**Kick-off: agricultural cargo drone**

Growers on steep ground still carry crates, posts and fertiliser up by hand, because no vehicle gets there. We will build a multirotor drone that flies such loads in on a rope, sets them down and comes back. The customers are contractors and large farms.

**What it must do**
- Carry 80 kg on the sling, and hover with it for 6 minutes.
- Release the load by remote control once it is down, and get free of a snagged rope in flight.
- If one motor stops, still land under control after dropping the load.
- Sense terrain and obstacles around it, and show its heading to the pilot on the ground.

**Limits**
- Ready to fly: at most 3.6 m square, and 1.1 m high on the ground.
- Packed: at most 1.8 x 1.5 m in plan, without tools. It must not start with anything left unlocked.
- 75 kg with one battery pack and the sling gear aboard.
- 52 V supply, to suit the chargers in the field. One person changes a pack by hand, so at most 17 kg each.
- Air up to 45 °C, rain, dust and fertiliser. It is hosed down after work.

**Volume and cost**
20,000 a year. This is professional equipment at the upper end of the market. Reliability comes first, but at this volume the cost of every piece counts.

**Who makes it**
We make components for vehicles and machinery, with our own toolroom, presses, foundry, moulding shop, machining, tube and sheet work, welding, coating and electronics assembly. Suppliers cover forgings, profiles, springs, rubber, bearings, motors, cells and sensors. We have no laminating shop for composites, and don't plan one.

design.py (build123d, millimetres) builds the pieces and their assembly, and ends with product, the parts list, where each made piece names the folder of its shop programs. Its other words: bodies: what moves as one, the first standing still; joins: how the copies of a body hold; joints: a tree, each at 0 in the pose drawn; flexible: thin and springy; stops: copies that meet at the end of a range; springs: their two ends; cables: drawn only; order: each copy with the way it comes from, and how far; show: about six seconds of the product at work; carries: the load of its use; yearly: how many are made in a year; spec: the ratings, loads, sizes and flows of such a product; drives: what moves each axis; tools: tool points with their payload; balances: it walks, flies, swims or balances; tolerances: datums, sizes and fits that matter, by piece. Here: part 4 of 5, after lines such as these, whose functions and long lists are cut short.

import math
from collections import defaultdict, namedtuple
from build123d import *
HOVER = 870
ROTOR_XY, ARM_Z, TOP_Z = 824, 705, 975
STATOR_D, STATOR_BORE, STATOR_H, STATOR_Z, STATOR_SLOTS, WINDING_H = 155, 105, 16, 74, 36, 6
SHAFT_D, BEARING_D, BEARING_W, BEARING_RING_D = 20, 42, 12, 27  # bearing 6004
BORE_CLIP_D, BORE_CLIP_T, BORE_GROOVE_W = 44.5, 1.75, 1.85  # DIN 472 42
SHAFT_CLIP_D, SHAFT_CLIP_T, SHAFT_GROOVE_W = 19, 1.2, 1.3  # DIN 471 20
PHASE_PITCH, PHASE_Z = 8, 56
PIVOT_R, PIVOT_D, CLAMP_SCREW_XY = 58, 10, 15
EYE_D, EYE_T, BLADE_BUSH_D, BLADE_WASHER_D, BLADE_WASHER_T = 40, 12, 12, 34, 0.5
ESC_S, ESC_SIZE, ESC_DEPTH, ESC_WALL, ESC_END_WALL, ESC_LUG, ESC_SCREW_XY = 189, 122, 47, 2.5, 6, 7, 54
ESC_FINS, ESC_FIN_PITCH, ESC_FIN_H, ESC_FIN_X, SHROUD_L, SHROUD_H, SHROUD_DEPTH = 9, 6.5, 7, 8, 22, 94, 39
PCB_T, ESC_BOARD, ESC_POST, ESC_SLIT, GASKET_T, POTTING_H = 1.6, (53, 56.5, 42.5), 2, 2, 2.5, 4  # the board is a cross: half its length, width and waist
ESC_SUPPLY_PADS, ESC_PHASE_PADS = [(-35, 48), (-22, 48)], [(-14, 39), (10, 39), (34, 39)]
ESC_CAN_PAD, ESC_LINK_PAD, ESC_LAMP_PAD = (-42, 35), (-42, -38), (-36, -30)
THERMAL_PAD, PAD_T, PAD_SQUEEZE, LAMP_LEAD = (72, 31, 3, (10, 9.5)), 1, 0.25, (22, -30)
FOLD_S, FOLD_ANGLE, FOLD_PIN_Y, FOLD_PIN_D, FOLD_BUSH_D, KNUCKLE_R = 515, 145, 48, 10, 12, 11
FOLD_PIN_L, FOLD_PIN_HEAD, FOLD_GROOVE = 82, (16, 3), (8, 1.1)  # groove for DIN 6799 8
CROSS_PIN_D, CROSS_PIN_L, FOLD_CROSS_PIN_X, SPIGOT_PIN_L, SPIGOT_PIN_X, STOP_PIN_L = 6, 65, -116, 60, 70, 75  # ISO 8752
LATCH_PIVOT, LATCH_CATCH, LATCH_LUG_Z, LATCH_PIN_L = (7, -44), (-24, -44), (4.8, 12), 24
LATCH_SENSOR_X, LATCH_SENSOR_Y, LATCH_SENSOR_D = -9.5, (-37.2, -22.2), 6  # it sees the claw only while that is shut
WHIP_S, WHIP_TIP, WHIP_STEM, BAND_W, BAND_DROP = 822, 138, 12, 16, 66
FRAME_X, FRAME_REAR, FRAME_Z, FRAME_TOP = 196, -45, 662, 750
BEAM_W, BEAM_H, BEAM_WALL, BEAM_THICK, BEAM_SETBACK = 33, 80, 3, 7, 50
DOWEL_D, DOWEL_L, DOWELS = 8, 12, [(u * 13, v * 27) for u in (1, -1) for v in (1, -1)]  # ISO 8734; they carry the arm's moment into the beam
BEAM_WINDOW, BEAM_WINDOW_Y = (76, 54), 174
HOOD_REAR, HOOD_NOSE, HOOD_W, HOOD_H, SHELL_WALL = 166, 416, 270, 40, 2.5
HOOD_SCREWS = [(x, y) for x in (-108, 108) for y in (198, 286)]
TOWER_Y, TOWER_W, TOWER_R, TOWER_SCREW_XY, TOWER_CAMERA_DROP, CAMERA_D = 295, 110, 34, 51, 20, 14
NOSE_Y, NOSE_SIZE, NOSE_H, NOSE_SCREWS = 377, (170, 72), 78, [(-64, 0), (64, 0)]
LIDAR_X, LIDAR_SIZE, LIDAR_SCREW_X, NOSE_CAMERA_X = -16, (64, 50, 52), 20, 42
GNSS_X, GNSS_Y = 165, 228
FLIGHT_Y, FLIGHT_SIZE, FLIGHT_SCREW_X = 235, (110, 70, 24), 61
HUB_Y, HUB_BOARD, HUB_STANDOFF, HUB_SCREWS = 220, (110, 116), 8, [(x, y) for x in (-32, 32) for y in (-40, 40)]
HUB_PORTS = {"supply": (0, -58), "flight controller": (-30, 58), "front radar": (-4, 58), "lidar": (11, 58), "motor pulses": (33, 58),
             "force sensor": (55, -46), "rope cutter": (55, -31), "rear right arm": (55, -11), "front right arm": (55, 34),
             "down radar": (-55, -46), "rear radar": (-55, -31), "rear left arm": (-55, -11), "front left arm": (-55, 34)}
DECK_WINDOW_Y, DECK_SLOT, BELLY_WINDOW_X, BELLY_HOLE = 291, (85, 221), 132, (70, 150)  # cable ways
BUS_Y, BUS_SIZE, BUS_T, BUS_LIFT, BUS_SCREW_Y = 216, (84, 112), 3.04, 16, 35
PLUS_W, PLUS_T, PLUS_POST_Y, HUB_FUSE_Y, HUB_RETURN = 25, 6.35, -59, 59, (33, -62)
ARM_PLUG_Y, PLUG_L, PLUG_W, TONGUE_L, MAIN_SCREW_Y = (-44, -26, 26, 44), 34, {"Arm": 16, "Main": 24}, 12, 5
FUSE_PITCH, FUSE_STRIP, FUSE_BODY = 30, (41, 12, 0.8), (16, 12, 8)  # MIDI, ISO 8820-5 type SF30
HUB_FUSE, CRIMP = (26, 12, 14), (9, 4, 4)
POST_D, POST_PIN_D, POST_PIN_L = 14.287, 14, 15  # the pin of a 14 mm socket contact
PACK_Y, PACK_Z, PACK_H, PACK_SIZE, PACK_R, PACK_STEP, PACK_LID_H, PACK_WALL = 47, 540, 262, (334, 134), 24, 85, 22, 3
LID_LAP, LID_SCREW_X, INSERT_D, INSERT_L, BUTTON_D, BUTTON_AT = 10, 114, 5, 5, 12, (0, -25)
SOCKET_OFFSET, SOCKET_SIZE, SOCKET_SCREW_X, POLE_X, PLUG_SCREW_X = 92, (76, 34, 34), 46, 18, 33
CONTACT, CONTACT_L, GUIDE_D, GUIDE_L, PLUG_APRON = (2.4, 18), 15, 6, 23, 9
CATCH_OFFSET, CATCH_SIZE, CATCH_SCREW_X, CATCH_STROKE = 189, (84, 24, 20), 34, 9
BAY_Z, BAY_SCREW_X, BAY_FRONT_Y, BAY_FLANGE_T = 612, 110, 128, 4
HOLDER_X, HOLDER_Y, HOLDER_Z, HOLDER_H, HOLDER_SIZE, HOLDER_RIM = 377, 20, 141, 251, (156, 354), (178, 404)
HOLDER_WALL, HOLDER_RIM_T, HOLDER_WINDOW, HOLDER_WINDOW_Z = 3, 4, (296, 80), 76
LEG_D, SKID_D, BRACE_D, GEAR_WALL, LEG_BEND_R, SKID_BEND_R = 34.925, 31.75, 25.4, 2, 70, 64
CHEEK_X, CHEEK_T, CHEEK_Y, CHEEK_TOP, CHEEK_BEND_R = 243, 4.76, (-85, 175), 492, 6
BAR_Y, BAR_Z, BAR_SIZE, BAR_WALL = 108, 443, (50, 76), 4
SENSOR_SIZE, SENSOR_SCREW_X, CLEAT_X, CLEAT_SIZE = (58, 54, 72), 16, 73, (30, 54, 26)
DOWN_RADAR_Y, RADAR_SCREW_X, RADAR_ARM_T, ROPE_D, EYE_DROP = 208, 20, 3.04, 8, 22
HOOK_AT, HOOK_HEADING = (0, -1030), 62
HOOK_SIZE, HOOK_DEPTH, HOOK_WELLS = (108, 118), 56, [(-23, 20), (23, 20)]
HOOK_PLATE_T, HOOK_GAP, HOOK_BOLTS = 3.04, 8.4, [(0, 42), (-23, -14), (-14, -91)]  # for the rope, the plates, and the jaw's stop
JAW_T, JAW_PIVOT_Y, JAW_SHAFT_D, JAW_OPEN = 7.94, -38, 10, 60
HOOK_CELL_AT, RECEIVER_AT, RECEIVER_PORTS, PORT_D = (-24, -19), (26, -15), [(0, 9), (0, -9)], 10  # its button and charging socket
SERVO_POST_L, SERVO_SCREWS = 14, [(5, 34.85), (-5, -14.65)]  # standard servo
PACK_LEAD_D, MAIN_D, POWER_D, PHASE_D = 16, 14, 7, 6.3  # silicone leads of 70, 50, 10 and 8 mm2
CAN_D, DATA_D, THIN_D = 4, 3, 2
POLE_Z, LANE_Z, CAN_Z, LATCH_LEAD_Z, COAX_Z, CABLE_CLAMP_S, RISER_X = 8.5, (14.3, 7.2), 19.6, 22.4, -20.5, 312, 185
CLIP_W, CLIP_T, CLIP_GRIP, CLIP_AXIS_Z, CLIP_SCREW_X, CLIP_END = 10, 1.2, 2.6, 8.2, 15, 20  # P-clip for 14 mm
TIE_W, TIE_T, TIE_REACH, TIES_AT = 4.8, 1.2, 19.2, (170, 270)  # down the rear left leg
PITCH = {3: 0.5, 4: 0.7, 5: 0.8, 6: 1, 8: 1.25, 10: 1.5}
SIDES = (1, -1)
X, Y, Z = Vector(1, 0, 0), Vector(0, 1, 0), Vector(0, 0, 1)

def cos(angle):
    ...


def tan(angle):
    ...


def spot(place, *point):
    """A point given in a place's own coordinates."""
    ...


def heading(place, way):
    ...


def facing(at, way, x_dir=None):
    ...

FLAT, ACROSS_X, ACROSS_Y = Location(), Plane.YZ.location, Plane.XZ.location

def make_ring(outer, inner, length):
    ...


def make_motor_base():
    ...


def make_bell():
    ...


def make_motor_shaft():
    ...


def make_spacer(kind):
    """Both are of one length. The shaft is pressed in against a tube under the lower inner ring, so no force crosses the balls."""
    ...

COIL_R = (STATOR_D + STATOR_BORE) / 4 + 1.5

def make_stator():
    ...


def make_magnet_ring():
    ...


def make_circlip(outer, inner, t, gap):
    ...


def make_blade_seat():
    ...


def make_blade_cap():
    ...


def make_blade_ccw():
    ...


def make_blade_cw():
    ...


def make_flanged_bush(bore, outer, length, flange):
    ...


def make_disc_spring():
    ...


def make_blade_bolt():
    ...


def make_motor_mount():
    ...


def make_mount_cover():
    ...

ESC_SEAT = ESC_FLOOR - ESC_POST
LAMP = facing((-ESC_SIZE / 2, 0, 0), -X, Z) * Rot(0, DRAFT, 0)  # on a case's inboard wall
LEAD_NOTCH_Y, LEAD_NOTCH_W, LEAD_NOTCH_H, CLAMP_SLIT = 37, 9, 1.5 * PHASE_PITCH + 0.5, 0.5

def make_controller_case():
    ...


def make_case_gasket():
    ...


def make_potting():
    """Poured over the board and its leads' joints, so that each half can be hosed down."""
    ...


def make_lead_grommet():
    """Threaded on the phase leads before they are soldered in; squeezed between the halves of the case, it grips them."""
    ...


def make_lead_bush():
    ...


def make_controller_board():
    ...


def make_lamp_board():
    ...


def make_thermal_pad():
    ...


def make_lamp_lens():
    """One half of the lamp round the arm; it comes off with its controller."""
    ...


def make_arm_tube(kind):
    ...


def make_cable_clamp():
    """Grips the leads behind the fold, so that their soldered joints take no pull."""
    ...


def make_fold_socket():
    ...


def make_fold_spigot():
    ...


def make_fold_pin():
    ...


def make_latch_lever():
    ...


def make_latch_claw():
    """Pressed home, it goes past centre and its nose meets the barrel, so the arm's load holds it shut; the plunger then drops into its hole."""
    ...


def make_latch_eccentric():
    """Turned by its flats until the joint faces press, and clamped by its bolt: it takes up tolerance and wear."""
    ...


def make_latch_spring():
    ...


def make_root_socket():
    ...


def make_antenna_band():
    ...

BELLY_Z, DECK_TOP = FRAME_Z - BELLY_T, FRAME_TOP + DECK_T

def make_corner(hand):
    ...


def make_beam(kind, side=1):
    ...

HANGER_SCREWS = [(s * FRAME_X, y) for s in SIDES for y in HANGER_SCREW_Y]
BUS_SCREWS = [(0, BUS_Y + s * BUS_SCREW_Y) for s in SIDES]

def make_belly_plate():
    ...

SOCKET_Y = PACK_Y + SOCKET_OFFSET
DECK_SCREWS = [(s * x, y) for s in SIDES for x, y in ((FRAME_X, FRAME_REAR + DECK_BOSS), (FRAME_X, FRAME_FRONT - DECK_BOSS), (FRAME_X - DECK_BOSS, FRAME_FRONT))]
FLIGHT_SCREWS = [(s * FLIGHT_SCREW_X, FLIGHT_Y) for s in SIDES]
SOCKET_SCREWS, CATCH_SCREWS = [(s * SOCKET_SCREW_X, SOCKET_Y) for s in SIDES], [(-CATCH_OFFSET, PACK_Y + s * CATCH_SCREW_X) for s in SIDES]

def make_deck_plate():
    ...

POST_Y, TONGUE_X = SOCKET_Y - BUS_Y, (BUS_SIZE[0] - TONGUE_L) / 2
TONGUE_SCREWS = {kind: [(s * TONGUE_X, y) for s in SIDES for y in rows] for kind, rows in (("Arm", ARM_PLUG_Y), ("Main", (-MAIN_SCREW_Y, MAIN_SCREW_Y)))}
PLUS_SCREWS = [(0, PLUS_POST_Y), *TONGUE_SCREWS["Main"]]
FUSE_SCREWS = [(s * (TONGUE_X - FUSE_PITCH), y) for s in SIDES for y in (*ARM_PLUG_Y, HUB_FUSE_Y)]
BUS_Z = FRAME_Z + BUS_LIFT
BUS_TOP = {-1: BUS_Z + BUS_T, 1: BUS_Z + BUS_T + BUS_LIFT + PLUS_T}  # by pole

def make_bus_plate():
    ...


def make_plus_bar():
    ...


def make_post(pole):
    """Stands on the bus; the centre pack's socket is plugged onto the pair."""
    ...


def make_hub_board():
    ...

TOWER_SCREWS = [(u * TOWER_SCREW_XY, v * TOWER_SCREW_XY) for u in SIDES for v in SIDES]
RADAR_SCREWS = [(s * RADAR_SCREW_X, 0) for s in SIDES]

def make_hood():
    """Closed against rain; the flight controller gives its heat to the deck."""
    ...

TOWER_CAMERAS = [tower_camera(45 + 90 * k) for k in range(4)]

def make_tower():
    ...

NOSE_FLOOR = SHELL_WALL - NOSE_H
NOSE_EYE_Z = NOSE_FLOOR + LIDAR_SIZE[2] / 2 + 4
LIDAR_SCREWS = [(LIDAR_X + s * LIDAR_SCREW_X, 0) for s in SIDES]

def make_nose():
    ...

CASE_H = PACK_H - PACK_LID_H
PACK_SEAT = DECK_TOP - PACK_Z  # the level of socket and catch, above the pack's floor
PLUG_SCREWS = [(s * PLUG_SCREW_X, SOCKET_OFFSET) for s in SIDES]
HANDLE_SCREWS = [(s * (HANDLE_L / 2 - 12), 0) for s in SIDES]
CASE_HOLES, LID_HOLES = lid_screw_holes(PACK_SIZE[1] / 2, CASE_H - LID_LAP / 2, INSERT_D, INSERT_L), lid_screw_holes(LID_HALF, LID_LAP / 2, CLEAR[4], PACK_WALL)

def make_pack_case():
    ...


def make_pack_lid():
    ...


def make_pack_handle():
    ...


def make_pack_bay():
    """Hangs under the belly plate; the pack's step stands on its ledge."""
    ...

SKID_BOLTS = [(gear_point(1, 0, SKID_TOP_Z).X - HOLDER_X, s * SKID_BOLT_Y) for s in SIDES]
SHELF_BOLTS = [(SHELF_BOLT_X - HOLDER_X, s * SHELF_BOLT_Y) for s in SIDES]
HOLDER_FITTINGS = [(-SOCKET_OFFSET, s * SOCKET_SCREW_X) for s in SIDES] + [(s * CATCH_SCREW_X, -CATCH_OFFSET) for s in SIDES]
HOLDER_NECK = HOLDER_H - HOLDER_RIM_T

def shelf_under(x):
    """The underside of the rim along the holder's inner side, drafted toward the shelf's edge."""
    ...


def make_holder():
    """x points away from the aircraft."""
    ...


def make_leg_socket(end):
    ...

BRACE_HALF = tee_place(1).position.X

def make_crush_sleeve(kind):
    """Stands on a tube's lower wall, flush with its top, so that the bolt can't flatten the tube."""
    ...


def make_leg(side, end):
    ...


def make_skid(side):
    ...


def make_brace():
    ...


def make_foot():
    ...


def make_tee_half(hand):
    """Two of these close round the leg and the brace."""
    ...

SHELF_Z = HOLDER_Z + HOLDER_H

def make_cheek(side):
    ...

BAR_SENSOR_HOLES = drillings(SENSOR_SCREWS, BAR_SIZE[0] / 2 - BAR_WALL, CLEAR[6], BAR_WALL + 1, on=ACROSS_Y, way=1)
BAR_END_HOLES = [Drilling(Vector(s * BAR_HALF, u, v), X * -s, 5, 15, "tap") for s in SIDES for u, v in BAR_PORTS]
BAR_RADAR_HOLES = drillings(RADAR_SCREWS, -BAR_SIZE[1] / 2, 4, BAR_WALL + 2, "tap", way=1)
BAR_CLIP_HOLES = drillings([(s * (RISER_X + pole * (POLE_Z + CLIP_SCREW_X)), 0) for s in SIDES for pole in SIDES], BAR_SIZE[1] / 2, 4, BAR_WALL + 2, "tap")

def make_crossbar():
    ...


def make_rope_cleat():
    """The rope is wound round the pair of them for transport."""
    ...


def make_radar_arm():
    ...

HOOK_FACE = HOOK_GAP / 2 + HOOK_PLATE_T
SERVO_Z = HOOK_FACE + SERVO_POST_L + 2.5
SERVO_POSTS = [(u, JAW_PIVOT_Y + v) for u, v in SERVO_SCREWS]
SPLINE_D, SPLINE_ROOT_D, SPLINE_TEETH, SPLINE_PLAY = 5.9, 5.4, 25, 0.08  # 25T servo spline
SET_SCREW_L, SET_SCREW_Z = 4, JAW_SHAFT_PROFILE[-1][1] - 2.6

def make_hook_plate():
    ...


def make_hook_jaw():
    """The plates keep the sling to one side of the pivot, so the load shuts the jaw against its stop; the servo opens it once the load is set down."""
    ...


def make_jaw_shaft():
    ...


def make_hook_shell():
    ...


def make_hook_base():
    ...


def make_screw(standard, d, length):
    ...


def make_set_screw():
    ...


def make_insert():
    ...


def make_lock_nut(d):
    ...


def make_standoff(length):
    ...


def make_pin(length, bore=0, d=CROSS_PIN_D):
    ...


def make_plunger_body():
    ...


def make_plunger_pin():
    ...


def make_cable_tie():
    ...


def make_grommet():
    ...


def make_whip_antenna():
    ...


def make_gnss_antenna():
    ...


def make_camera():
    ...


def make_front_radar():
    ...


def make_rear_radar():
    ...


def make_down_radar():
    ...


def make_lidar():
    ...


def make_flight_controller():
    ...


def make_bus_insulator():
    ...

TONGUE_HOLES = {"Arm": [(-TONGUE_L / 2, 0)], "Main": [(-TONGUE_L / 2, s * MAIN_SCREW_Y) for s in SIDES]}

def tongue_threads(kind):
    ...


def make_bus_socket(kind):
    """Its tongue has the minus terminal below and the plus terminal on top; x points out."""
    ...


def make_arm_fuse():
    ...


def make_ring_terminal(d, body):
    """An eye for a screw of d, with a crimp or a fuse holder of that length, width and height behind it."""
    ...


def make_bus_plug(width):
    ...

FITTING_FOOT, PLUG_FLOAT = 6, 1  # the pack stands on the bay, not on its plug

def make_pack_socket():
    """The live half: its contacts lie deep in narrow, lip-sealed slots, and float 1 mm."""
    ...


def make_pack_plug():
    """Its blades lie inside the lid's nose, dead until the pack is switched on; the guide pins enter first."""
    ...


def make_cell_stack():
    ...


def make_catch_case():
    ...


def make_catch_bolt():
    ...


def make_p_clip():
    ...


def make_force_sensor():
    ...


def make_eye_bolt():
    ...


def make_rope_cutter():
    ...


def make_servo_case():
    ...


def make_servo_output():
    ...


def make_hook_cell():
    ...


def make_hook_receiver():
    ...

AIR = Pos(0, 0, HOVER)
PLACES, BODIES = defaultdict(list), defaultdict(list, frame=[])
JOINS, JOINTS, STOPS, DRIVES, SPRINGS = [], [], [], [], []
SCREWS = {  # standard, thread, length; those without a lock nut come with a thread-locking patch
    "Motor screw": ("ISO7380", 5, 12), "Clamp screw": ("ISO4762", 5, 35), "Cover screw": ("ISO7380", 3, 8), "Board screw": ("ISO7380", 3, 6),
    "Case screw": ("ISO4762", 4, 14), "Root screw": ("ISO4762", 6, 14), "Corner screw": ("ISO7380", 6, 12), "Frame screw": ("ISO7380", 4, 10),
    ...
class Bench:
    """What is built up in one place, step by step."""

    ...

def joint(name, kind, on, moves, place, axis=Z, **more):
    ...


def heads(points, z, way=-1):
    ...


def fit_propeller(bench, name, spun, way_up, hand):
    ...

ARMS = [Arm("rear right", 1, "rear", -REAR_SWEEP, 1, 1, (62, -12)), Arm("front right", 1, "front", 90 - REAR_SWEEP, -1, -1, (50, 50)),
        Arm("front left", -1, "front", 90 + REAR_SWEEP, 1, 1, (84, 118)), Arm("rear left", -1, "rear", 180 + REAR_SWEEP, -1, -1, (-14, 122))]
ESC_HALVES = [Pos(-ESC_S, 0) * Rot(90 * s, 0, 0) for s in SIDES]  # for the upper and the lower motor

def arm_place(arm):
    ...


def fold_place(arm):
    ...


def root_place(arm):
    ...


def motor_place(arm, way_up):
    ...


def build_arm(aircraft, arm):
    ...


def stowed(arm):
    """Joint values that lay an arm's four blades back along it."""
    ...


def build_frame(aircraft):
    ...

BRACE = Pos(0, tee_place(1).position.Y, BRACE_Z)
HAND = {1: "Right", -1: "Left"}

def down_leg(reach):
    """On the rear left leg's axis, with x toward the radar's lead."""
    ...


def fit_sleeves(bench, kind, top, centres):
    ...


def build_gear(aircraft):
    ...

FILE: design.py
SHELF_SEAT = shelf_under(SHELF_BOLTS[0][0] + 3)
BAR = Pos(0, BAR_Y, BAR_Z)
SENSOR = BAR * Pos(0, -(BAR_SIZE[0] + SENSOR_SIZE[1]) / 2)
EYE = SENSOR * Pos(0, 0, -SENSOR_SIZE[2] / 2)
CUTTER = EYE * Pos(0, 0, -2 * EYE_DROP - 3)
DOWN_RADAR = Pos(0, DOWN_RADAR_Y, BAR_Z - BAR_SIZE[1] / 2 - RADAR_ARM_T)


def holder_place(side):
    return Pos(side * HOLDER_X, HOLDER_Y, HOLDER_Z) * Rot(0, 0, 90 - 90 * side)


def holder_socket(side):
    return holder_place(side) * Pos(-SOCKET_OFFSET, 0, HOLDER_H) * Rot(0, 0, 90)


def fit_catch(bench, name, place):
    pair = [bench.place("Catch case", place), bench.place("Catch bolt", place, name)]
    bench.step(pair, Z, 40)
    joint(name, "slide", "frame", name, place * Pos(0, 0, 10), -Y, range=[0, CATCH_STROKE], holds_by=pair)
    STOPS.extend({"joint": name, "at": end, "between": pair[::-1]} for end in (0, CATCH_STROKE))


def build_lifting_kit(aircraft):
    kit = Bench("lifting frame", "frame")
    kit.put("Crossbar", BAR)
    kit.put("Force sensor", SENSOR, -Y)
    kit.screw("Sensor screw", BAR, BAR_SENSOR_HOLES)
    eye = kit.put("Eye bolt", EYE, -Z)
    kit.put("Rope cutter", CUTTER, -Z)
    for side in SIDES:
        cleat = BAR * Pos(side * CLEAT_X, -BAR_SIZE[0] / 2) * ACROSS_Y
        kit.put("Rope cleat", cleat)
        kit.screw("Shell screw", cleat, heads([(0, 0)], SHELL_WALL))
        kit.put(f"{HAND[side]} cheek", FLAT, X * side)
    kit.screw("Plate screw", BAR, BAR_END_HOLES, CHEEK_T)
    radar = Bench("down radar", "frame")
    radar.put("Radar arm", Pos(0, 0, DOWN_RADAR.position.Z))
    radar.put("Down radar", DOWN_RADAR, -Z)
    radar.screw("Frame screw", DOWN_RADAR, heads(RADAR_SCREWS, RADAR_ARM_T))
    kit.take(radar, -Z, 40)
    kit.screw("Shell screw", BAR, BAR_RADAR_HOLES, RADAR_ARM_T)
    clips = [BAR * Pos(side * (RISER_X + pole * POLE_Z), 0, BAR_SIZE[1] / 2) * Rot(0, 0, 90 - 90 * side * pole) for side in SIDES for pole in SIDES]
    kit.step([kit.place("Cable clip", clip) for clip in clips], Z, 20)
    kit.screw("Shell screw", BAR, BAR_CLIP_HOLES, CLIP_GRIP)
    aircraft.take(kit, -Z, 200)
    aircraft.screw("Plate screw", FLAT, heads(HANGER_SCREWS, BELLY_Z - CHEEK_T, 1))
    for side in SIDES:
        at, holder = holder_place(side), Bench(f"{HAND[side]} holder", "frame")
        holder.put("Pack holder", at)
        holder.put("Pack socket", holder_socket(side))
        fit_catch(holder, f"{HAND[side].lower()} catch", at * Pos(0, -CATCH_OFFSET, HOLDER_H))
        for pair, under in ((HOLDER_FITTINGS[:2], shelf_under(2 - SOCKET_OFFSET)), (HOLDER_FITTINGS[2:], HOLDER_NECK)):
            holder.screw("Fitting bolt", at, heads(pair, HOLDER_H + FITTING_FOOT), nut=HOLDER_H + FITTING_FOOT - under)
        fit_sleeves(aircraft, "Skid", at, SKID_BOLTS)
        aircraft.take(holder, X * side, 200)
        aircraft.screw("Plate screw", at, heads(SHELF_BOLTS, SHELF_SEAT, 1), nut=HOLDER_H - SHELF_SEAT + CHEEK_T)
        aircraft.screw("Skid bolt", at, heads(SKID_BOLTS, HOLDER_WALL), nut=HOLDER_WALL + SKID_D)
    return eye


HUB = Pos(0, HUB_Y, FRAME_TOP - HUB_STANDOFF) * Rot(0, 180, 0)
TOWER = Pos(0, TOWER_Y, DECK_TOP + HOOD_H)
NOSE = Pos(0, NOSE_Y, FRAME_TOP)
NOSE_CAMERA = NOSE * facing((NOSE_CAMERA_X, NOSE_SIZE[1] / 2 + (NOSE_EYE_Z + 6) * tan(2), NOSE_EYE_Z), Y)


def bus_port(side, y):
    return Pos(side * BUS_SIZE[0] / 2, BUS_Y + y, BUS_TOP[-1] + BUS_LIFT / 2) * Rot(0, 0, 90 - 90 * side)


def build_bus(aircraft):
    """Bolted up on the bench and let into the frame as one piece. Every branch leaves the plus bar through a fuse."""
    bus, at = Bench("bus", "frame"), Pos(0, BUS_Y)
    bus.put("Bus plate", at * Pos(0, 0, BUS_Z))
    bus.step([bus.place("Bus insulator", Pos(x, y, FRAME_Z)) for x, y in BUS_SCREWS], -Z, 20)
    bus.screw("Bus screw", FLAT, heads(BUS_SCREWS, BUS_TOP[-1]))
    bus.put("Bus insulator", at * Pos(0, PLUS_POST_Y, BUS_TOP[-1]))
    ports = [(kind, bus_port(side, y)) for side in SIDES for kind, rows in (("Arm", ARM_PLUG_Y), ("Main", (0,))) for y in rows]
    sockets = [bus.place(f"{kind} power socket", port) for kind, port in ports]
    bus.step(sockets, Z, 40)
    bus.screw("Bus screw", at, heads([(0, PLUS_POST_Y), *TONGUE_SCREWS["Arm"], *TONGUE_SCREWS["Main"]], BUS_Z, 1))
    bus.put("Ring terminal", at * Pos(*HUB_RETURN, BUS_TOP[-1]) * Rot(0, 0, -90))
    bus.screw("Shell screw", at, heads([HUB_RETURN], BUS_TOP[-1] + FUSE_STRIP[2]))
    plus = Bench("plus bar", "frame")
    plus.put("Plus bar", at * Pos(0, 0, BUS_TOP[1] - PLUS_T))
    for bench, piece, pole, t in ((bus, "Minus post", -1, BUS_T), (plus, "Plus post", 1, PLUS_T)):
        bench.put(piece, at * Pos(-pole * POLE_X, POST_Y, BUS_TOP[pole]))
        bench.screw("Post screw", at, heads([(-pole * POLE_X, POST_Y)], BUS_TOP[pole] - t, 1))
    bus.take(plus, Z, 100)
    bus.screw("Bar screw", at, heads(PLUS_SCREWS, BUS_TOP[1]))
    bus.step([bus.place("Arm fuse", at * Pos(s * (TONGUE_X - FUSE_PITCH / 2), y, BUS_TOP[1])) for s in SIDES for y in ARM_PLUG_Y], Z, 20)
    bus.step([bus.place("Hub fuse", at * Pos(s * (TONGUE_X - FUSE_PITCH), HUB_FUSE_Y, BUS_TOP[1]) * Rot(0, 0, 90 - 90 * s)) for s in SIDES], Z, 20)
    bus.screw("Bus screw", at, heads(FUSE_SCREWS + TONGUE_SCREWS["Arm"], BUS_TOP[1] + FUSE_STRIP[2]))
    aircraft.take(bus, Z, 120)
    aircraft.screw("Short plate screw", FLAT, heads(BUS_SCREWS, BELLY_Z, 1))
    for (kind, port), socket in zip(ports, sockets):
        aircraft.put(f"{kind} power plug", port, X, 20, press=socket)


def build_avionics(aircraft):
    deck = Bench("deck", "frame")
    deck.put("Deck plate", Pos(0, 0, FRAME_TOP))
    deck.step([deck.place("Board standoff", HUB * Pos(x, y, -HUB_STANDOFF)) for x, y in HUB_SCREWS], -Z, 20)
    deck.put("Hub board", HUB)
    deck.screw("Board screw", HUB, heads(HUB_SCREWS, PCB_T))
    deck.put("Flight controller", Pos(0, FLIGHT_Y, DECK_TOP))
    deck.screw("Shell screw", FLAT, heads(FLIGHT_SCREWS, DECK_TOP + 3))
    fit_catch(deck, "pack catch", Pos(-CATCH_OFFSET, PACK_Y, DECK_TOP) * Rot(0, 0, -90))
    deck.screw("Frame screw", FLAT, heads(CATCH_SCREWS, DECK_TOP + FITTING_FOOT))
    for side in SIDES:
        deck.put("Positioning antenna", Pos(side * GNSS_X, GNSS_Y, DECK_TOP))
        deck.put("Antenna nut", Pos(side * GNSS_X, GNSS_Y, FRAME_TOP) * Rot(180, 0, 90))
    nose = Bench("nose", "frame")
    cup = nose.put("Nose", NOSE)
    nose.put("Lidar", NOSE * Pos(LIDAR_X, 0, NOSE_FLOOR), travel=90)
    nose.screw("Frame screw", NOSE, heads(LIDAR_SCREWS, -NOSE_H, 1))
    nose.put("Camera", NOSE_CAMERA, glue=cup)
    deck.take(nose, -Z, 40)
    deck.screw("Shell screw", NOSE, heads(NOSE_SCREWS, -SHELL_WALL, 1), sunk=NOSE_H)
    hood = Bench("hood", "frame")
    hood.put("Hood", Pos(0, 0, DECK_TOP))
    hood.put("Front radar", TOWER)
    hood.screw("Frame screw", TOWER, heads(RADAR_SCREWS, -SHELL_WALL, 1))
    tower = hood.put("Radar tower", TOWER, travel=150)
    for place in TOWER_CAMERAS:
        hood.put("Camera", TOWER * place, glue=tower)
    hood.screw("Case screw", TOWER, heads(TOWER_SCREWS, 3), nut=3 + SHELL_WALL)
    aircraft.take(deck, Z, 100)
    aircraft.screw("Frame screw", FLAT, heads(DECK_SCREWS, DECK_TOP))
    aircraft.put("Pack socket", Pos(0, SOCKET_Y, DECK_TOP))
    aircraft.screw("Frame screw", FLAT, heads(SOCKET_SCREWS, DECK_TOP + FITTING_FOOT))
    aircraft.take(hood, Z, 60)
    aircraft.screw("Shell screw", FLAT, heads(HOOD_SCREWS, DECK_TOP + SHELL_WALL))


PACK = Pos(0, PACK_Y, PACK_Z)


def build_pack(aircraft):
    pack, top = Bench("pack", "pack"), Bench("pack top", "pack")
    case = pack.put("Pack case", PACK)
    for hole in CASE_HOLES:
        pack.put("Threaded insert", PACK * facing(hole.at + hole.along * 0.1, -hole.along), travel=20, press=case)
    pack.put("Cell stack", PACK * Pos(0, 0, PACK_WALL), travel=260)
    top.put("Pack lid", PACK * Pos(0, 0, CASE_H - LID_LAP))
    top.put("Pack handle", PACK * Pos(0, 0, PACK_H) * Rot(90, 0, 0), Y)
    top.screw("Tapping screw", PACK, heads(HANDLE_SCREWS, PACK_H - PACK_WALL, 1))
    top.put("Pack plug", PACK * Pos(0, SOCKET_OFFSET, PACK_SEAT + SOCKET_SIZE[2] + PLUG_FLOAT), -Z)
    top.screw("Frame screw", PACK, heads(PLUG_SCREWS, PACK_H))
    pack.take(top, Z, 60)
    pack.screw("Shell screw", PACK * Pos(0, 0, CASE_H - LID_LAP), LID_HOLES)
    aircraft.take(pack, Z, 300)
    aircraft.steps[-1]["aside"] = {"Catch bolt-1": [-CATCH_STROKE, 0, 0]}
    STOPS.append({"joint": "pack", "at": 0, "between": [case, "Pack bay-1"]})
    joint("pack", "slide", "frame", "pack", PACK, range=[0, 260], comes_out=True, holds_by=["Catch bolt-1", case], after={"pack catch": CATCH_STROKE})


HOOK = Pos(*HOOK_AT, HOOK_DEPTH - HOVER) * Rot(0, 0, HOOK_HEADING - 90)
JAW = HOOK * Pos(0, JAW_PIVOT_Y)
HOOK_CELL, HOOK_RADIO = (HOOK * Pos(*at, SHELL_WALL - HOOK_DEPTH) for at in (HOOK_CELL_AT, RECEIVER_AT))


def build_hook(aircraft):
    hook = Bench("hook", "hook")
    hook.put("Hook plate", HOOK * Pos(0, 0, -HOOK_FACE))
    jaw = hook.put("Hook jaw", JAW * Pos(0, 0, -JAW_T / 2), body="jaw")
    hook.put("Jaw shaft", JAW, body="jaw", press=jaw)
    spacers = [hook.place("Hook spacer", HOOK * Pos(x, y, -HOOK_GAP / 2)) for x, y in HOOK_BOLTS]
    hook.step(spacers, Z, 30)
    hook.put("Hook plate", HOOK * Pos(0, 0, HOOK_GAP / 2))
    hook.screw("Hook bolt", HOOK, heads(HOOK_BOLTS, HOOK_FACE), nut=2 * HOOK_FACE)
    hook.step([hook.place("Servo standoff", HOOK * Pos(x, y, HOOK_FACE)) for x, y in SERVO_POSTS], Z, 20)
    servo = [hook.place("Servo case", JAW * Pos(0, 0, SERVO_Z)), hook.place("Servo output", JAW * Pos(0, 0, SERVO_Z - 16), "jaw")]
    hook.step(servo, Z, 30)
    hook.put("Set screw", JAW * Pos(SPLINE_D / 2 + SET_SCREW_L, 0, SET_SCREW_Z) * ACROSS_X, body="jaw")
    hook.screw("Cover screw", HOOK, heads(SERVO_POSTS, SERVO_Z))
    for k, turn in enumerate((FLAT, Rot(0, 180, 0))):
        half = Bench(f"hook shell {k + 1}", "hook")
        cup = half.put("Hook base" if k else "Hook shell", HOOK * turn)
        if k:
            half.put("Hook cell", HOOK_CELL, glue=cup)
            half.put("Hook receiver", HOOK_RADIO, glue=cup)
        hook.take(half, heading(turn, Z), 70)
        hook.screw("Board screw", HOOK * turn, heads(HOOK_WELLS, HOOK_FACE + SHELL_WALL))
    aircraft.take(hook, -Y, 100)
    joint("sling", "ball", "frame", "hook", EYE * Pos(0, 0, -2 * EYE_DROP), slack=True)
    joint("jaw", "hinge", "hook", "jaw", JAW, range=[0, JAW_OPEN])
    STOPS.append({"joint": "jaw", "at": 0, "between": [jaw, spacers[-1]]})
    DRIVES.append({"joint": "jaw", "by": servo, "rated": 1.1, "peak": 3.2, "speed": 460})


AIRCRAFT = Bench("aircraft", "frame")
build_frame(AIRCRAFT)
build_gear(AIRCRAFT)
ROTORS = [rotor for arm in ARMS for rotor in build_arm(AIRCRAFT, arm)]
build_bus(AIRCRAFT)
build_avionics(AIRCRAFT)
SLING_EYE = build_lifting_kit(AIRCRAFT)
build_pack(AIRCRAFT)
build_hook(AIRCRAFT)
for rotor in ROTORS:
    fit_propeller(AIRCRAFT, *rotor)

# ---------------------------------------------------------------- wiring

BEND = 3.25  # radius, in diameters
RED_LEAD, BLACK_LEAD = "#b82820 rubber", "black rubber"
POLES = ((1, RED_LEAD), (-1, BLACK_LEAD))
BEAM_LANE_X, NOTCH_S, TOP_LANE = FRAME_X - (BEAM_THICK - BEAM_WALL) / 2, 92, 3.5
POWER_WAVES, CAN_WAVES = (42, 28, 12, range(-6, 5)), (22, 14, 5.5, range(-11, 9))  # pitch, crest, swing, numbers from the fold
CABLES = []


def lead(d, finish, *stretches):
    """A cable through corners, which are rounded; each stretch is (body, place, corners)."""
    corners = [(body, spot(AIR * place, p)) for body, place, points in stretches for p in points]
    ways = [(b - a).normalized() for (_, a), (_, b) in zip(corners, corners[1:])]
    through = []
    for (body, corner), before, after in zip(corners, [ways[0], *ways], [*ways, ways[-1]]):
        half = before.get_angle(after) / 2
        marks = [(corner, after)]
        if half > 0.5:
            setback, sag = BEND * d * tan(half), BEND * d * (1 / cos(half) - 1)
            middle = [(corner + (after - before).normalized() * sag, (before + after).normalized())] * (half > 20)
            marks = [(corner - before * setback, before), *middle, (corner + after * setback, after)]
        through += [[body, list(p), list(way)] for p, way in marks]
    CABLES.append({"d": d, "finish": finish, "through": through})


def frame_lead(d, points, finish=BLACK_LEAD):
    lead(d, finish, ("frame", FLAT, points))


def hub_port_way(name):
    x, y = HUB_PORTS[name]
    return X * math.copysign(1, x) if abs(x) == HUB_BOARD[0] / 2 else Y * math.copysign(1, y)


PORT_Z = FRAME_TOP - HUB_STANDOFF - PCB_T - 2.2


def from_hub(name, out, aside=0):
    way = hub_port_way(name)
    mouth = Vector(*HUB_PORTS[name], PORT_Z) + Y * HUB_Y + Vector(abs(way.Y), abs(way.X)) * aside
    return [mouth - way * 6, mouth + way * out]


def into_arm(arm, y, lane, z):
    """From the bay at y to an arm's root, lane mm beside its axis: a rear arm is reached through the side beam."""
    root = root_place(arm)
    if arm.end == "front":
        return [spot(root, -NOTCH_S, lane, z)]
    x, start, way = arm.side * BEAM_LANE_X + lane, spot(root, 0, lane, z), heading(root, X)
    return [Vector(x, y, ARM_Z + z), start + way * ((x - start.X) / way.X)]


def wire_arm(arm):
    at, body, s = arm_place(arm), f"{arm.name} arm", arm.side
    board, rear = ESC_SEAT - PCB_T, arm.end == "rear"

    def over_fold(z, pitch, crest, swing, numbers):
        """A lead lies in waves on both sides of the fold: slack for the 70 mm that folding takes."""
        # The braided sleeve that binds them into one springy loom, which slides back into the tubes, is left out
        corners = [(k * pitch + end * crest / 2, arm.fold * (-1) ** k * swing) for k in numbers for end in (-1, 1)]
        corners = [(corners[0][0] - (pitch - crest), 0), *corners, (corners[-1][0] + pitch - crest, 0)]
        return [(name, at, [(x - FOLD_S, y, z) for x, y in corners if x * side > 0]) for name, side in (("frame", -1), (body, 1))]

    plugs = ARM_PLUG_Y[1::-1] if rear else ARM_PLUG_Y[2:]
    for up, half, plug_y in zip(SIDES, ESC_HALVES, plugs):
        port, y = bus_port(s, plug_y), BUS_Y + plug_y
        for (pole, colour), lane, (pad_x, pad_y), climb in zip(POLES, LANE_Z, ESC_SUPPLY_PADS, (16, 20)):
            z = up * lane
            start = [spot(port, reach, 0, up * pole * POLE_Z) for reach in (PLUG_L, PLUG_L + (30 if up > 0 and not rear else 14))]
            bay = [(s * 152, y, ARM_Z + z)] if rear else [(s * 127, y, ARM_Z + z) if up < 0 else (s * 138, y + 18, ARM_Z + z - 8)]
            lead(POWER_D, colour, ("frame", FLAT, start + bay + into_arm(arm, y, 0, z)), *over_fold(z, *POWER_WAVES),
                 (body, at * half, [(pad_x - climb, lane, 0), (pad_x, pad_y, 0), (pad_x, pad_y, board)]))
        for k, (pad_x, pad_y) in enumerate(ESC_PHASE_PADS):
            lane = (k - 1) * PHASE_PITCH
            lead(PHASE_D, BLACK_LEAD, (body, at * half, [(pad_x, pad_y, board), (pad_x, LEAD_NOTCH_Y, lane), (ESC_SIZE / 2 + SHROUD_L + 2, LEAD_NOTCH_Y, lane)]),
                 (body, motor_place(arm, up), [(-COIL_R, -lane, STATOR_Z - WINDING_H)]))
        lamp = spot(LAMP, *LAMP_LEAD)
        lead(THIN_D, RED_LEAD, (body, at * half, [(*ESC_LAMP_PAD, board), (*ESC_LAMP_PAD, lamp.Z), lamp + X * 18, lamp]))

    def signal(lane, aside, z):
        start = from_hub(f"{arm.name} arm", 45, aside)
        bay = [(s * 150, start[1].Y - 12, ARM_Z + z)] * rear
        return "frame", FLAT, start + bay + into_arm(arm, start[1].Y - 12, lane, z)

    (can_x, can_y), aside, upper = ESC_CAN_PAD, 2.5 if rear else -2.5, at * ESC_HALVES[0]
    lead(CAN_D, BLACK_LEAD, signal(arm.fold * TOP_LANE, aside, CAN_Z), *over_fold(CAN_Z, *CAN_WAVES),
         (body, upper, [(-110, CAN_Z, 0), (-85, 21.5, 7), (can_x - 12, 21.5, 7), (can_x, can_y + 2, 10), (can_x, can_y, board)]))
    lead(THIN_D, BLACK_LEAD, signal(-arm.fold * TOP_LANE, -aside, LATCH_LEAD_Z),
         ("frame", at, [(-FOLD_S - 45, -arm.fold * TOP_LANE, LATCH_LEAD_Z), (LATCH_SENSOR_X - FOLD_S, -arm.fold * 13, LATCH_LEAD_Z)]),
         ("frame", fold_place(arm), [(LATCH_SENSOR_X, -13, 0), (LATCH_SENSOR_X, LATCH_SENSOR_Y[1], 0)]))
    lead(THIN_D, BLACK_LEAD, (body, upper, [(*ESC_LINK_PAD, board), (can_x - 2, -can_y - 1.5, 0), (can_x, -can_y, -board)]))
    if rear:
        y = BEAM_WINDOW_Y - 22
        lead(THIN_D, BLACK_LEAD, ("frame", at, [(-WHIP_S, 0, WHIP_STEM - BAND_DROP), (-WHIP_S, 0, COAX_Z)]),
             ("frame", FLAT, [*into_arm(arm, y, 0, COAX_Z)[::-1], (s * 150, y, ARM_Z + COAX_Z), (s * 100, y, FRAME_TOP - 22), *through_deck(s, -5)]))


def through_deck(side, aside):
    """Up through a slot and into the flight controller's side."""
    x, y = side * DECK_SLOT[0], DECK_SLOT[1] + aside
    return [(x, y, FRAME_TOP - 22), (x, y, DECK_TOP + 10), (side * FLIGHT_SIZE[0] / 2, y, DECK_TOP + 10)]


def wire_supply():
    for pole, colour in POLES:
        x, level = -pole * POLE_X, PACK_H - PACK_WALL - PACK_LEAD_D / 2 - 1
        lead(PACK_LEAD_D, colour, ("pack", PACK, [(x, 35, level), (x, SOCKET_OFFSET - SOCKET_SIZE[1] / 2 - PLUG_APRON, level)]))
        for s in SIDES:  # plus lies at -x of every socket, however that is turned
            y, socket_x, port = spot(holder_socket(s), x, 0).Y, HOLDER_X - SOCKET_OFFSET, bus_port(s, 0)
            low, high, riser_x, window_x = SHELF_Z - 48, BAR_Z + BAR_SIZE[1] / 2 + CLIP_AXIS_Z, RISER_X + pole * POLE_Z, BELLY_WINDOW_X + pole * POLE_Z
            frame_lead(MAIN_D, [(s * socket_x, y, SHELF_Z + POST_PIN_L + 1), (s * socket_x, y, low), (s * riser_x, y, low), (s * riser_x, y, high),
                                (s * riser_x, 150 + pole * 3, high), (s * window_x, BUS_Y, high + 66 - pole * POLE_Z),
                                spot(port, window_x - BUS_SIZE[0] / 2, 0, pole * POLE_Z), spot(port, PLUG_L, 0, pole * POLE_Z)])
    for s, aside in zip(SIDES, (-2.5, -5)):
        start, x, top = from_hub("supply", 10, aside), s * (TONGUE_X - FUSE_PITCH / 2), BUS_TOP[1] + HUB_FUSE[2]
        frame_lead(THIN_D, [*start, (aside, start[1].Y, top + 7), (aside, BUS_Y, top + 7), (x, BUS_Y + HUB_FUSE_Y, top + 7), (x, BUS_Y + HUB_FUSE_Y, top)], RED_LEAD)
    start, (x, y) = from_hub("supply", 10, 3.75), (HUB_RETURN[0], BUS_Y + HUB_RETURN[1] - CRIMP[0])
    frame_lead(THIN_D, [*start, (start[1].X, start[1].Y, BUS_TOP[1] + 16), (x, start[1].Y, BUS_TOP[1] + 8), (x, y, BUS_TOP[-1] + CRIMP[2])])


def wire_sensors():
    face, deck, roof = FLIGHT_Y + FLIGHT_SIZE[1] / 2, DECK_TOP + 8, DECK_TOP + HOOD_H

    def up_front(name):
        start = from_hub(name, DECK_WINDOW_Y - HUB_Y - HUB_BOARD[1] / 2)
        return [*start, (start[1].X, DECK_WINDOW_Y, deck)], start[1].X

    for name in ("flight controller", "motor pulses"):
        path, x = up_front(name)
        frame_lead(DATA_D, [*path, (x, face, deck)])
    path, x = up_front("front radar")
    frame_lead(DATA_D, [*path, (x, TOWER_Y + 38, deck), (x, TOWER_Y + 38, roof + 16), (x, TOWER_Y + 25, roof + 16)])
    path, x = up_front("lidar")
    frame_lead(DATA_D, [*path, (0, NOSE_Y - 14, deck), (0, NOSE_Y - 14, FRAME_TOP + NOSE_FLOOR + LIDAR_SIZE[2])])
    frame_lead(DATA_D, [(LIDAR_X - 6, face, deck), (LIDAR_X - 6, NOSE_Y - 14, deck), (LIDAR_X - 6, NOSE_Y - 14, FRAME_TOP + NOSE_FLOOR + LIDAR_SIZE[2])])
    back = spot(NOSE_CAMERA, 0, 0, -18)
    frame_lead(THIN_D, [back, (back.X, NOSE_Y - 14, back.Z), (back.X, NOSE_Y - 14, deck), (back.X, face, deck)])
    for camera in TOWER_CAMERAS:
        top = spot(TOWER * camera, 0, 0, -12) - Z * CAMERA_D / 2
        x, y = math.copysign(12, top.X), TOWER_Y + math.copysign(36, top.Y - TOWER_Y)
        end = [(x, y, deck + 7), (x, face, deck + 7)] if y > face else [(x, y, DECK_TOP + FLIGHT_SIZE[2] - 6)]
        frame_lead(THIN_D, [top, (top.X, top.Y, roof + 70), (x, y, roof + 20), *end])
    for s in SIDES:
        frame_lead(THIN_D, [(s * GNSS_X, GNSS_Y, DECK_TOP - 11), (s * GNSS_X, GNSS_Y, FRAME_TOP - 22), *through_deck(s, 6)])

    def down_belly(name, aside, z):
        start = from_hub(name, BELLY_HOLE[0] + aside - HUB_BOARD[0] / 2)
        return [*start, (start[1].X, BELLY_HOLE[1], PORT_Z), (start[1].X, BELLY_HOLE[1], z)]

    over_bar, cutter, radar = BAR_Z + BAR_SIZE[1] / 2 + 3, spot(CUTTER, 12, 0, -8), DOWN_RADAR.position
    flank = spot(SENSOR, SENSOR_SIZE[0] / 2, 0, 24)
    frame_lead(DATA_D, [*down_belly("force sensor", -2, over_bar), (flank.X + 16, BAR_Y - 30, over_bar), flank + X * 16, flank])
    slack = [cutter + Vector(step) for step in ((48, 0, 0), (44, 0, -40), (18, 0, -40), (14, 0, 0))]  # for the rope's swing
    frame_lead(DATA_D, [*down_belly("rope cutter", 2, radar.Z - 2), (64, BAR_Y - 20, radar.Z - 2), *slack, cutter])
    frame_lead(DATA_D, [*down_belly("down radar", -2, over_bar - 10), radar + Z * 20, radar])
    beside = [spot(down_leg(reach), aside, 0) for reach, aside in ((60, 27), (112, 24), (140, TIE_REACH), (300, TIE_REACH), (330, 23), (380, 23))]
    brace = [spot(BRACE, x, y, z) for x, y, z in ((50 - BRACE_HALF, 34, 16), (100 - BRACE_HALF, 16, 0), (-62, 17, 0), (-48, 0, -35), (-26, 0, -35))]
    frame_lead(DATA_D, [*down_belly("rear radar", 2, BAY_Z - 6), (-174, 122, BAY_Z - 6), *beside, *brace])


def wire_hook():
    floor = SHELL_WALL - HOOK_DEPTH
    for pole, colour in POLES:
        lead(THIN_D, colour, ("hook", HOOK, [(x, RECEIVER_AT[1] + pole * 3, floor + 6) for x in (-4, 13)]))
    lead(THIN_D, BLACK_LEAD, ("hook", HOOK, [(35, -20, floor + 12), (38, -20, SERVO_Z + 18), (10, -20, SERVO_Z + 18)]))


ROPE_RUN = [(0, -94, 17), (0, -201, -352), (0, -333, -485), (0, -530, -584), (0, -541, -718), (0, -620, -808), (45, -760, -850)]

def rig_rope():
    """Spliced through the eye and round the hook's upper spacer. The splices, and most of its 10 m, are left out"""
    lead(ROPE_D, "#f07840 rubber", ("frame", EYE, [(0, 0, -2 * EYE_DROP - 1), (0, 0, -2 * EYE_DROP - 42)]), ("hook", FLAT, ROPE_RUN),
         ("hook", HOOK, [(0, 130, 0), (0, HOOK_BOLTS[0][1] + 7, 0)]))


# Rails
#   52 V, 500 A a pack   through its switch and connector to the bus: from the centre by two copper posts, from each side holder by 50 mm2 leads.
#                 A hover with 80 kg takes 480 A and full thrust 1000 A, so that load is flown on two packs in the side holders;
#                 the flight controller holds the sum of the measured motor currents to what the fitted packs give.
#                 A pack precharges the bus, and joins a live one only within 0.5 V. The stop: the switch of each fitted pack; in the air, the remote control
#   52 V, 60 A    plus bar, through a 125 A fuse each, to the eight controller boards; 90 A at most for long, 145 A for seconds. Two 10 mm2 leads each, from a keyed plug
#   52 V, 3 A     plus bar to the hub board, twice, each lead with its fuse at the bar and its surge clamp on the board
#   12 V, 3 A     hub board, first feed: flight controller
#   12 V, 3 A     hub board, second feed: rope cutter, behind its own fuse; through a diode, the flight controller's reserve
#   12 V, 3 A     hub board, second feed: radars, lidar, force sensor, latch sensors
#   12 V, 1 A     each controller board: its gate drivers, and its half of the arm's lamp
#   5 V, 1 A      flight controller: cameras and positioning antennas
#   7.4 V, 4 A    hook cell: receiver and servo
# Drives and sensors
#   rotor motors  each on its own controller board, which measures and limits its phase currents, by three short 8 mm2 leads in the rotor's wash; no brake or encoder.
#                 Commands come by the motors' own CAN bus and, as a reserve, by a pulse line each: in the arm's cable from the hub board, and a link to the second board.
#                 The grounds of these leads join each board's power ground through a resistor, so that no motor current returns by them.
#                 All leads are potted in at the boards. The sealed plugs of the link, and of the phase leads under each motor's rim, are left out
#   jaw servo     hook receiver, by a three-core lead; commands by radio
#   latch sensors hub board inputs, each by a three-core lead in its arm
#   radars, lidar, force sensor   hub board sockets, each by a four-core lead with power and the sensors' CAN bus; the lidar's points go by Ethernet to the flight controller
#   rope cutter   the hub board's switch in its plus line, by a two-core lead with a loop of slack
#   cameras, positioning and whip antennas   flight controller, by coaxial leads
for arm in ARMS:
    wire_arm(arm)
wire_supply()
wire_sensors()
wire_hook()
rig_rope()


def copies(piece, shape):
    return [place * shape for place in PLACES[piece]]


def screws(piece):
    return copies(piece, make_screw(*SCREWS[piece]))


if __name__ == "__main__":
    assembly = Compound(children=[
        *copies("Motor base", make_motor_base()),  # Motor base
        *copies("Bell", make_bell()),  # Bell
        *copies("Motor shaft", make_motor_shaft()),  # Motor shaft
        *copies("Bearing spacer", make_spacer("Bearing")),  # Bearing spacer
        *copies("Inner spacer", make_spacer("Inner")),  # Inner spacer
        *copies("Blade seat", make_blade_seat()),  # Blade seat
        *copies("Blade cap", make_blade_cap()),  # Blade cap
        *copies("Blade CCW", make_blade_ccw()),  # Blade CCW
        *copies("Blade CW", make_blade_cw()),  # Blade CW
        *copies("Motor mount", make_motor_mount()),  # Motor mount
        *copies("Mount cover", make_mount_cover()),  # Mount cover
        *copies("Controller case", make_controller_case()),  # Controller case
        *copies("Controller board", make_controller_board()),  # Controller board
        *copies("Lamp board", make_lamp_board()),  # Lamp board
        *copies("Hub board", make_hub_board()),  # Hub board
        *copies("Thermal pad", make_thermal_pad()),  # Thermal pad
        *copies("Case gasket", make_case_gasket()),  # Case gasket
        *copies("Lamp lens green", make_lamp_lens()),  # Lamp lens green
        *copies("Lamp lens red", make_lamp_lens()),  # Lamp lens red
        *copies("Outer arm tube", make_arm_tube("outer")),  # Outer arm tube
        *copies("Rear arm tube", make_arm_tube("rear")),  # Rear arm tube
        *copies("Front arm tube", make_arm_tube("front")),  # Front arm tube
        *copies("Lead grommet", make_lead_grommet()),  # Lead grommet
        *copies("Lead bush", make_lead_bush()),  # Lead bush
        *copies("Cable clamp", make_cable_clamp()),  # Cable clamp
        *copies("Fold socket", make_fold_socket()),  # Fold socket
        *copies("Fold spigot", make_fold_spigot()),  # Fold spigot
        *copies("Fold pin", make_fold_pin()),  # Fold pin
        *copies("Latch lever", make_latch_lever()),  # Latch lever
        *copies("Latch claw", make_latch_claw()),  # Latch claw
        *copies("Latch eccentric", make_latch_eccentric()),  # Latch eccentric
        *copies("Latch spring", make_latch_spring()),  # Latch spring
        *copies("Root socket", make_root_socket()),  # Root socket
        *copies("Antenna band", make_antenna_band()),  # Antenna band
        *copies("Right corner", make_corner(1)),  # Right corner
        *copies("Left corner", make_corner(-1)),  # Left corner
        *copies("Cross beam", make_beam("cross")),  # Cross beam
        *copies("Right side beam", make_beam("side", 1)),  # Right side beam
        *copies("Left side beam", make_beam("side", -1)),  # Left side beam
        *copies("Belly plate", make_belly_plate()),  # Belly plate
        *copies("Deck plate", make_deck_plate()),  # Deck plate
        *copies("Bus plate", make_bus_plate()),  # Bus plate
        *copies("Plus bar", make_plus_bar()),  # Plus bar
        *copies("Plus post", make_post(1)),  # Plus post
        *copies("Minus post", make_post(-1)),  # Minus post
        *copies("Hood", make_hood()),  # Hood
        *copies("Radar tower", make_tower()),  # Radar tower
        *copies("Nose", make_nose()),  # Nose
        *copies("Pack case", make_pack_case()),  # Pack case
        *copies("Pack lid", make_pack_lid()),  # Pack lid
        *copies("Pack handle", make_pack_handle()),  # Pack handle
        *copies("Pack bay", make_pack_bay()),  # Pack bay
        *copies("Pack holder", make_holder()),  # Pack holder
        *copies("Rear leg socket", make_leg_socket("rear")),  # Rear leg socket
        *copies("Front leg socket", make_leg_socket("front")),  # Front leg socket
        *copies("Rear leg", make_leg(1, "rear")),  # Rear leg
        *copies("Rear leg left", make_leg(-1, "rear")),  # Rear leg left
        *copies("Front leg", make_leg(1, "front")),  # Front leg
        *copies("Front leg left", make_leg(-1, "front")),  # Front leg left
        *copies("Right skid", make_skid(1)),  # Right skid
        *copies("Left skid", make_skid(-1)),  # Left skid
        *copies("Brace", make_brace()),  # Brace
        *copies("Skid sleeve", make_crush_sleeve("Skid")),  # Skid sleeve
        *copies("Brace sleeve", make_crush_sleeve("Brace")),  # Brace sleeve
        *copies("Foot", make_foot()),  # Foot
        *copies("Tee half", make_tee_half(1)),  # Tee half
        *copies("Tee counter half", make_tee_half(-1)),  # Tee counter half
        *copies("Right cheek", make_cheek(1)),  # Right cheek
        *copies("Left cheek", make_cheek(-1)),  # Left cheek
        *copies("Crossbar", make_crossbar()),  # Crossbar
        *copies("Rope cleat", make_rope_cleat()),  # Rope cleat
        *copies("Radar arm", make_radar_arm()),  # Radar arm
        *copies("Hook plate", make_hook_plate()),  # Hook plate
        *copies("Hook jaw", make_hook_jaw()),  # Hook jaw
        *copies("Jaw shaft", make_jaw_shaft()),  # Jaw shaft
        *copies("Hook shell", make_hook_shell()),  # Hook shell
        *copies("Hook base", make_hook_base()),  # Hook base
        *copies("Stator", make_stator()),  # Stator
        *copies("Magnet ring", make_magnet_ring()),  # Magnet ring
        *copies("Potting", make_potting()),  # Potting
        *copies("Bearing outer ring", make_ring(BEARING_D, BEARING_RING_D + 0.1, BEARING_W)),  # Bearing outer ring
        *copies("Bearing inner ring", make_ring(BEARING_RING_D, SHAFT_D, BEARING_W)),  # Bearing inner ring
        *copies("Bore circlip", make_circlip(BORE_CLIP_D, BORE_CLIP_D - 8.2, BORE_CLIP_T, 7)),  # Bore circlip
        *copies("Shaft circlip", make_circlip(SHAFT_CLIP_D + 5.2, SHAFT_CLIP_D, SHAFT_CLIP_T, 3)),  # Shaft circlip
        *copies("Blade bush", make_ring(BLADE_BUSH_D + 0.04, PIVOT_D + 0.04, EYE_T)),  # Blade bush
        *copies("Blade washer", make_ring(BLADE_WASHER_D, PIVOT_D + 0.2, BLADE_WASHER_T)),  # Blade washer
        *copies("Disc spring", make_disc_spring()),  # Disc spring
        *copies("Blade bolt", make_blade_bolt()),  # Blade bolt
        *copies("Fold bush", make_flanged_bush(FOLD_PIN_D + 0.02, FOLD_BUSH_D, 7, 18)),  # Fold bush
        *copies("Pin clip", make_circlip(16, FOLD_GROOVE[0], 1, 6.5)),  # Pin clip
        *copies("Cross pin", make_pin(CROSS_PIN_L, 3.6)),  # Cross pin
        *copies("Spigot pin", make_pin(SPIGOT_PIN_L, 3.6)),  # Spigot pin
        *copies("Stop pin", make_pin(STOP_PIN_L, 3.6)),  # Stop pin
        *copies("Latch pin", make_pin(LATCH_PIN_L, 3.6)),  # Latch pin
        *copies("Corner dowel", make_pin(DOWEL_L, d=DOWEL_D + 0.02)),  # Corner dowel
        *copies("Plunger body", make_plunger_body()),  # Plunger body
        *copies("Plunger pin", make_plunger_pin()),  # Plunger pin
        *copies("Latch sensor", make_ring(LATCH_SENSOR_D, 0, LATCH_SENSOR_Y[1] - LATCH_SENSOR_Y[0])),  # Latch sensor
        *copies("Cable clip", make_p_clip()),  # Cable clip
        *copies("Cable tie", make_cable_tie()),  # Cable tie
        *copies("Grommet", make_grommet()),  # Grommet
        *copies("Whip antenna", make_whip_antenna()),  # Whip antenna
        *copies("Positioning antenna", make_gnss_antenna()),  # Positioning antenna
        *copies("Antenna nut", make_lock_nut(12)),  # Antenna nut
        *copies("Camera", make_camera()),  # Camera
        *copies("Front radar", make_front_radar()),  # Front radar
        *copies("Rear radar", make_rear_radar()),  # Rear radar
        *copies("Down radar", make_down_radar()),  # Down radar
        *copies("Lidar", make_lidar()),  # Lidar
        *copies("Flight controller", make_flight_controller()),  # Flight controller
        *copies("Bus insulator", make_bus_insulator()),  # Bus insulator
        *copies("Arm fuse", make_arm_fuse()),  # Arm fuse
        *copies("Hub fuse", make_ring_terminal(5, HUB_FUSE)),  # Hub fuse
        *copies("Ring terminal", make_ring_terminal(4, CRIMP)),  # Ring terminal
        *copies("Arm power socket", make_bus_socket("Arm")),  # Arm power socket
        *copies("Arm power plug", make_bus_plug(PLUG_W["Arm"])),  # Arm power plug
        *copies("Main power socket", make_bus_socket("Main")),  # Main power socket
        *copies("Main power plug", make_bus_plug(PLUG_W["Main"])),  # Main power plug
        *copies("Pack socket", make_pack_socket()),  # Pack socket
        *copies("Pack plug", make_pack_plug()),  # Pack plug
        *copies("Cell stack", make_cell_stack()),  # Cell stack
        *copies("Catch case", make_catch_case()),  # Catch case
        *copies("Catch bolt", make_catch_bolt()),  # Catch bolt
        *copies("Force sensor", make_force_sensor()),  # Force sensor
        *copies("Eye bolt", make_eye_bolt()),  # Eye bolt
        *copies("Rope cutter", make_rope_cutter()),  # Rope cutter
        *copies("Servo case", make_servo_case()),  # Servo case
        *copies("Servo output", make_servo_output()),  # Servo output
        *copies("Hook cell", make_hook_cell()),  # Hook cell
        *copies("Hook receiver", make_hook_receiver()),  # Hook receiver
        *copies("Hook spacer", make_ring(14, 5.3, HOOK_GAP)),  # Hook spacer
        *copies("Board standoff", make_standoff(HUB_STANDOFF)),  # Board standoff
        *copies("Servo standoff", make_standoff(SERVO_POST_L)),  # Servo standoff
        *copies("Threaded insert", make_insert()),  # Threaded insert
        *copies("Set screw", make_set_screw()),  # Set screw
        *copies("Lock nut M4", make_lock_nut(4)),  # Lock nut M4
        *copies("Lock nut M5", make_lock_nut(5)),  # Lock nut M5
        *screws("Motor screw"),  # Motor screw
        *screws("Clamp screw"),  # Clamp screw
        *screws("Cover screw"),  # Cover screw
        *screws("Board screw"),  # Board screw
        *screws("Case screw"),  # Case screw
        *screws("Root screw"),  # Root screw
        *screws("Corner screw"),  # Corner screw
        *screws("Frame screw"),  # Frame screw
        *screws("Plate screw"),  # Plate screw
        *screws("Short plate screw"),  # Short plate screw
        *screws("Bus screw"),  # Bus screw
        *screws("Bar screw"),  # Bar screw
        *screws("Post screw"),  # Post screw
        *screws("Flange screw"),  # Flange screw
        *screws("Gear bolt"),  # Gear bolt
        *screws("Skid bolt"),  # Skid bolt
        *screws("Sensor screw"),  # Sensor screw
        *screws("Radar screw"),  # Radar screw
        *screws("Shell screw"),  # Shell screw
        *screws("Hook bolt"),  # Hook bolt
        *screws("Fitting bolt"),  # Fitting bolt
        *screws("Tapping screw"),  # Tapping screw
    ])


def made(folder, material, finish, **more):
    return {"folder": folder, "material": material, "finish": finish, **more}


def unit(name, material, finish, grams, **more):
    return {"bought": name, "material": material, "finish": finish, "grams": grams, **more}


def stud(d, z0, z1, pitch=None):
    return {"male": True, "d": d, "pitch": pitch or PITCH[d], "from": [0, 0, z0], "to": [0, 0, z1]}


def tapped(d, centres, z0, z1, on=FLAT):
    return [{"male": False, "d": d, "pitch": PITCH[d], "from": list(spot(on, u, v, z0)), "to": list(spot(on, u, v, z1))} for u, v in centres]


def terminals(kind):
    return [thread for ends in tongue_threads(kind) for thread in tapped(5, TONGUE_HOLES[kind], *ends)]


DIE_CAST, WROUGHT, HIGH_STRENGTH, SHEET, NYLON = "aluminium A380", "aluminium 6061-T6", "aluminium 7075-T6", "aluminium 5052-H32", "PA6-GF30"
STIFF_PLASTIC, HARD_STAINLESS = "PPS-GF40", "stainless steel 420"
BLACK, CARBON, NAVY, GREY, SILVER, RED = "#22242a paint", "#36353c paint", "#232a3a paint", "#a3adc2 paint", "#b4b8c8 paint", "#b82820 paint"
BLACK_PLASTIC, GREY_PLASTIC, ORANGE, YELLOW = "#22242c plastic", "#8894ad plastic", "#e8683c plastic", "#e8b020 plastic"
MOTOR_KIT = "frameless outrunner motor kit 155 x 16, 60 rpm/V, 52 V, 20 N m"
SERVO = "waterproof digital servo 40 x 20 x 37, 7.4 V 3 A, 3.2 N m"
CATCH = "spring slam latch 84 x 24 x 20, stroke 9"
PLUNGER = "spring index plunger M8 x 1, pin 4, stroke 4, with thread-locking patch"
PAYLOAD_KG = 80


def spinning(turns):
    return {name: up * hand * 360 * turns for name, _, up, hand in ROTORS}


def folded(end):
    return {f"{arm.name} fold": FOLD_ANGLE for arm in ARMS if arm.end == end}


STOWED = {name: value for arm in ARMS for name, value in stowed(arm).items()}

product = {
    "name": "Coaxial agricultural cargo drone with sling kit",
    "yearly": 20000,
    "pieces": {
        "Motor base": made("motor_base", DIE_CAST, SILVER),
        "Bell": made("bell", DIE_CAST, SILVER),
        "Motor shaft": made("motor_shaft", "stainless steel 303", "stainless steel"),
        "Bearing spacer": made("bearing_spacer", WROUGHT, "aluminium"),
        "Inner spacer": made("inner_spacer", WROUGHT, "aluminium"),
        "Blade seat": made("blade_seat", HIGH_STRENGTH, BLACK),
        "Blade cap": made("blade_cap", HIGH_STRENGTH, BLACK),
        "Blade CCW": made("blade_ccw", STIFF_PLASTIC, "#4a4a50 plastic"),
        "Blade CW": made("blade_cw", STIFF_PLASTIC, "#4a4a50 plastic"),
        "Motor mount": made("motor_mount", DIE_CAST, BLACK),
        "Mount cover": made("mount_cover", NYLON, "#363b46 plastic"),
        "Controller case": made("controller_case", DIE_CAST, GREY),
        "Controller board": made("controller_board", "FR4", "green plastic"),
        "Lamp board": made("lamp_board", "FR4", "white plastic"),
        "Hub board": made("hub_board", "FR4", "green plastic"),
        "Thermal pad": made("thermal_pad", "silicone", "grey rubber"),
        "Case gasket": made("case_gasket", "rubber EPDM", "black rubber"),
        "Lamp lens green": made("lamp_lens", "PC", "#8cf0d2 plastic"),
        "Lamp lens red": made("lamp_lens", "PC", "#f58a84 plastic"),
        "Outer arm tube": made("outer_arm_tube", HIGH_STRENGTH, CARBON),
        "Rear arm tube": made("rear_arm_tube", HIGH_STRENGTH, CARBON),
        "Front arm tube": made("front_arm_tube", HIGH_STRENGTH, CARBON),
        "Lead grommet": made("lead_grommet", "TPE", "black rubber"),
        "Lead bush": made("lead_bush", "TPE", "black rubber"),
        "Cable clamp": made("cable_clamp", "TPE", "black rubber"),
        "Fold socket": made("fold_socket", DIE_CAST, BLACK),
        "Fold spigot": made("fold_spigot", DIE_CAST, BLACK),
        "Fold pin": made("fold_pin", "stainless steel 304", "stainless steel"),
        "Latch lever": made("latch_lever", DIE_CAST, BLACK),
        "Latch claw": made("latch_claw", HARD_STAINLESS, "blackened steel"),
        "Latch eccentric": made("latch_eccentric", HARD_STAINLESS, "stainless steel"),
        "Latch spring": made("latch_spring", "stainless steel 304", "stainless steel"),
        "Root socket": made("root_socket", DIE_CAST, BLACK),
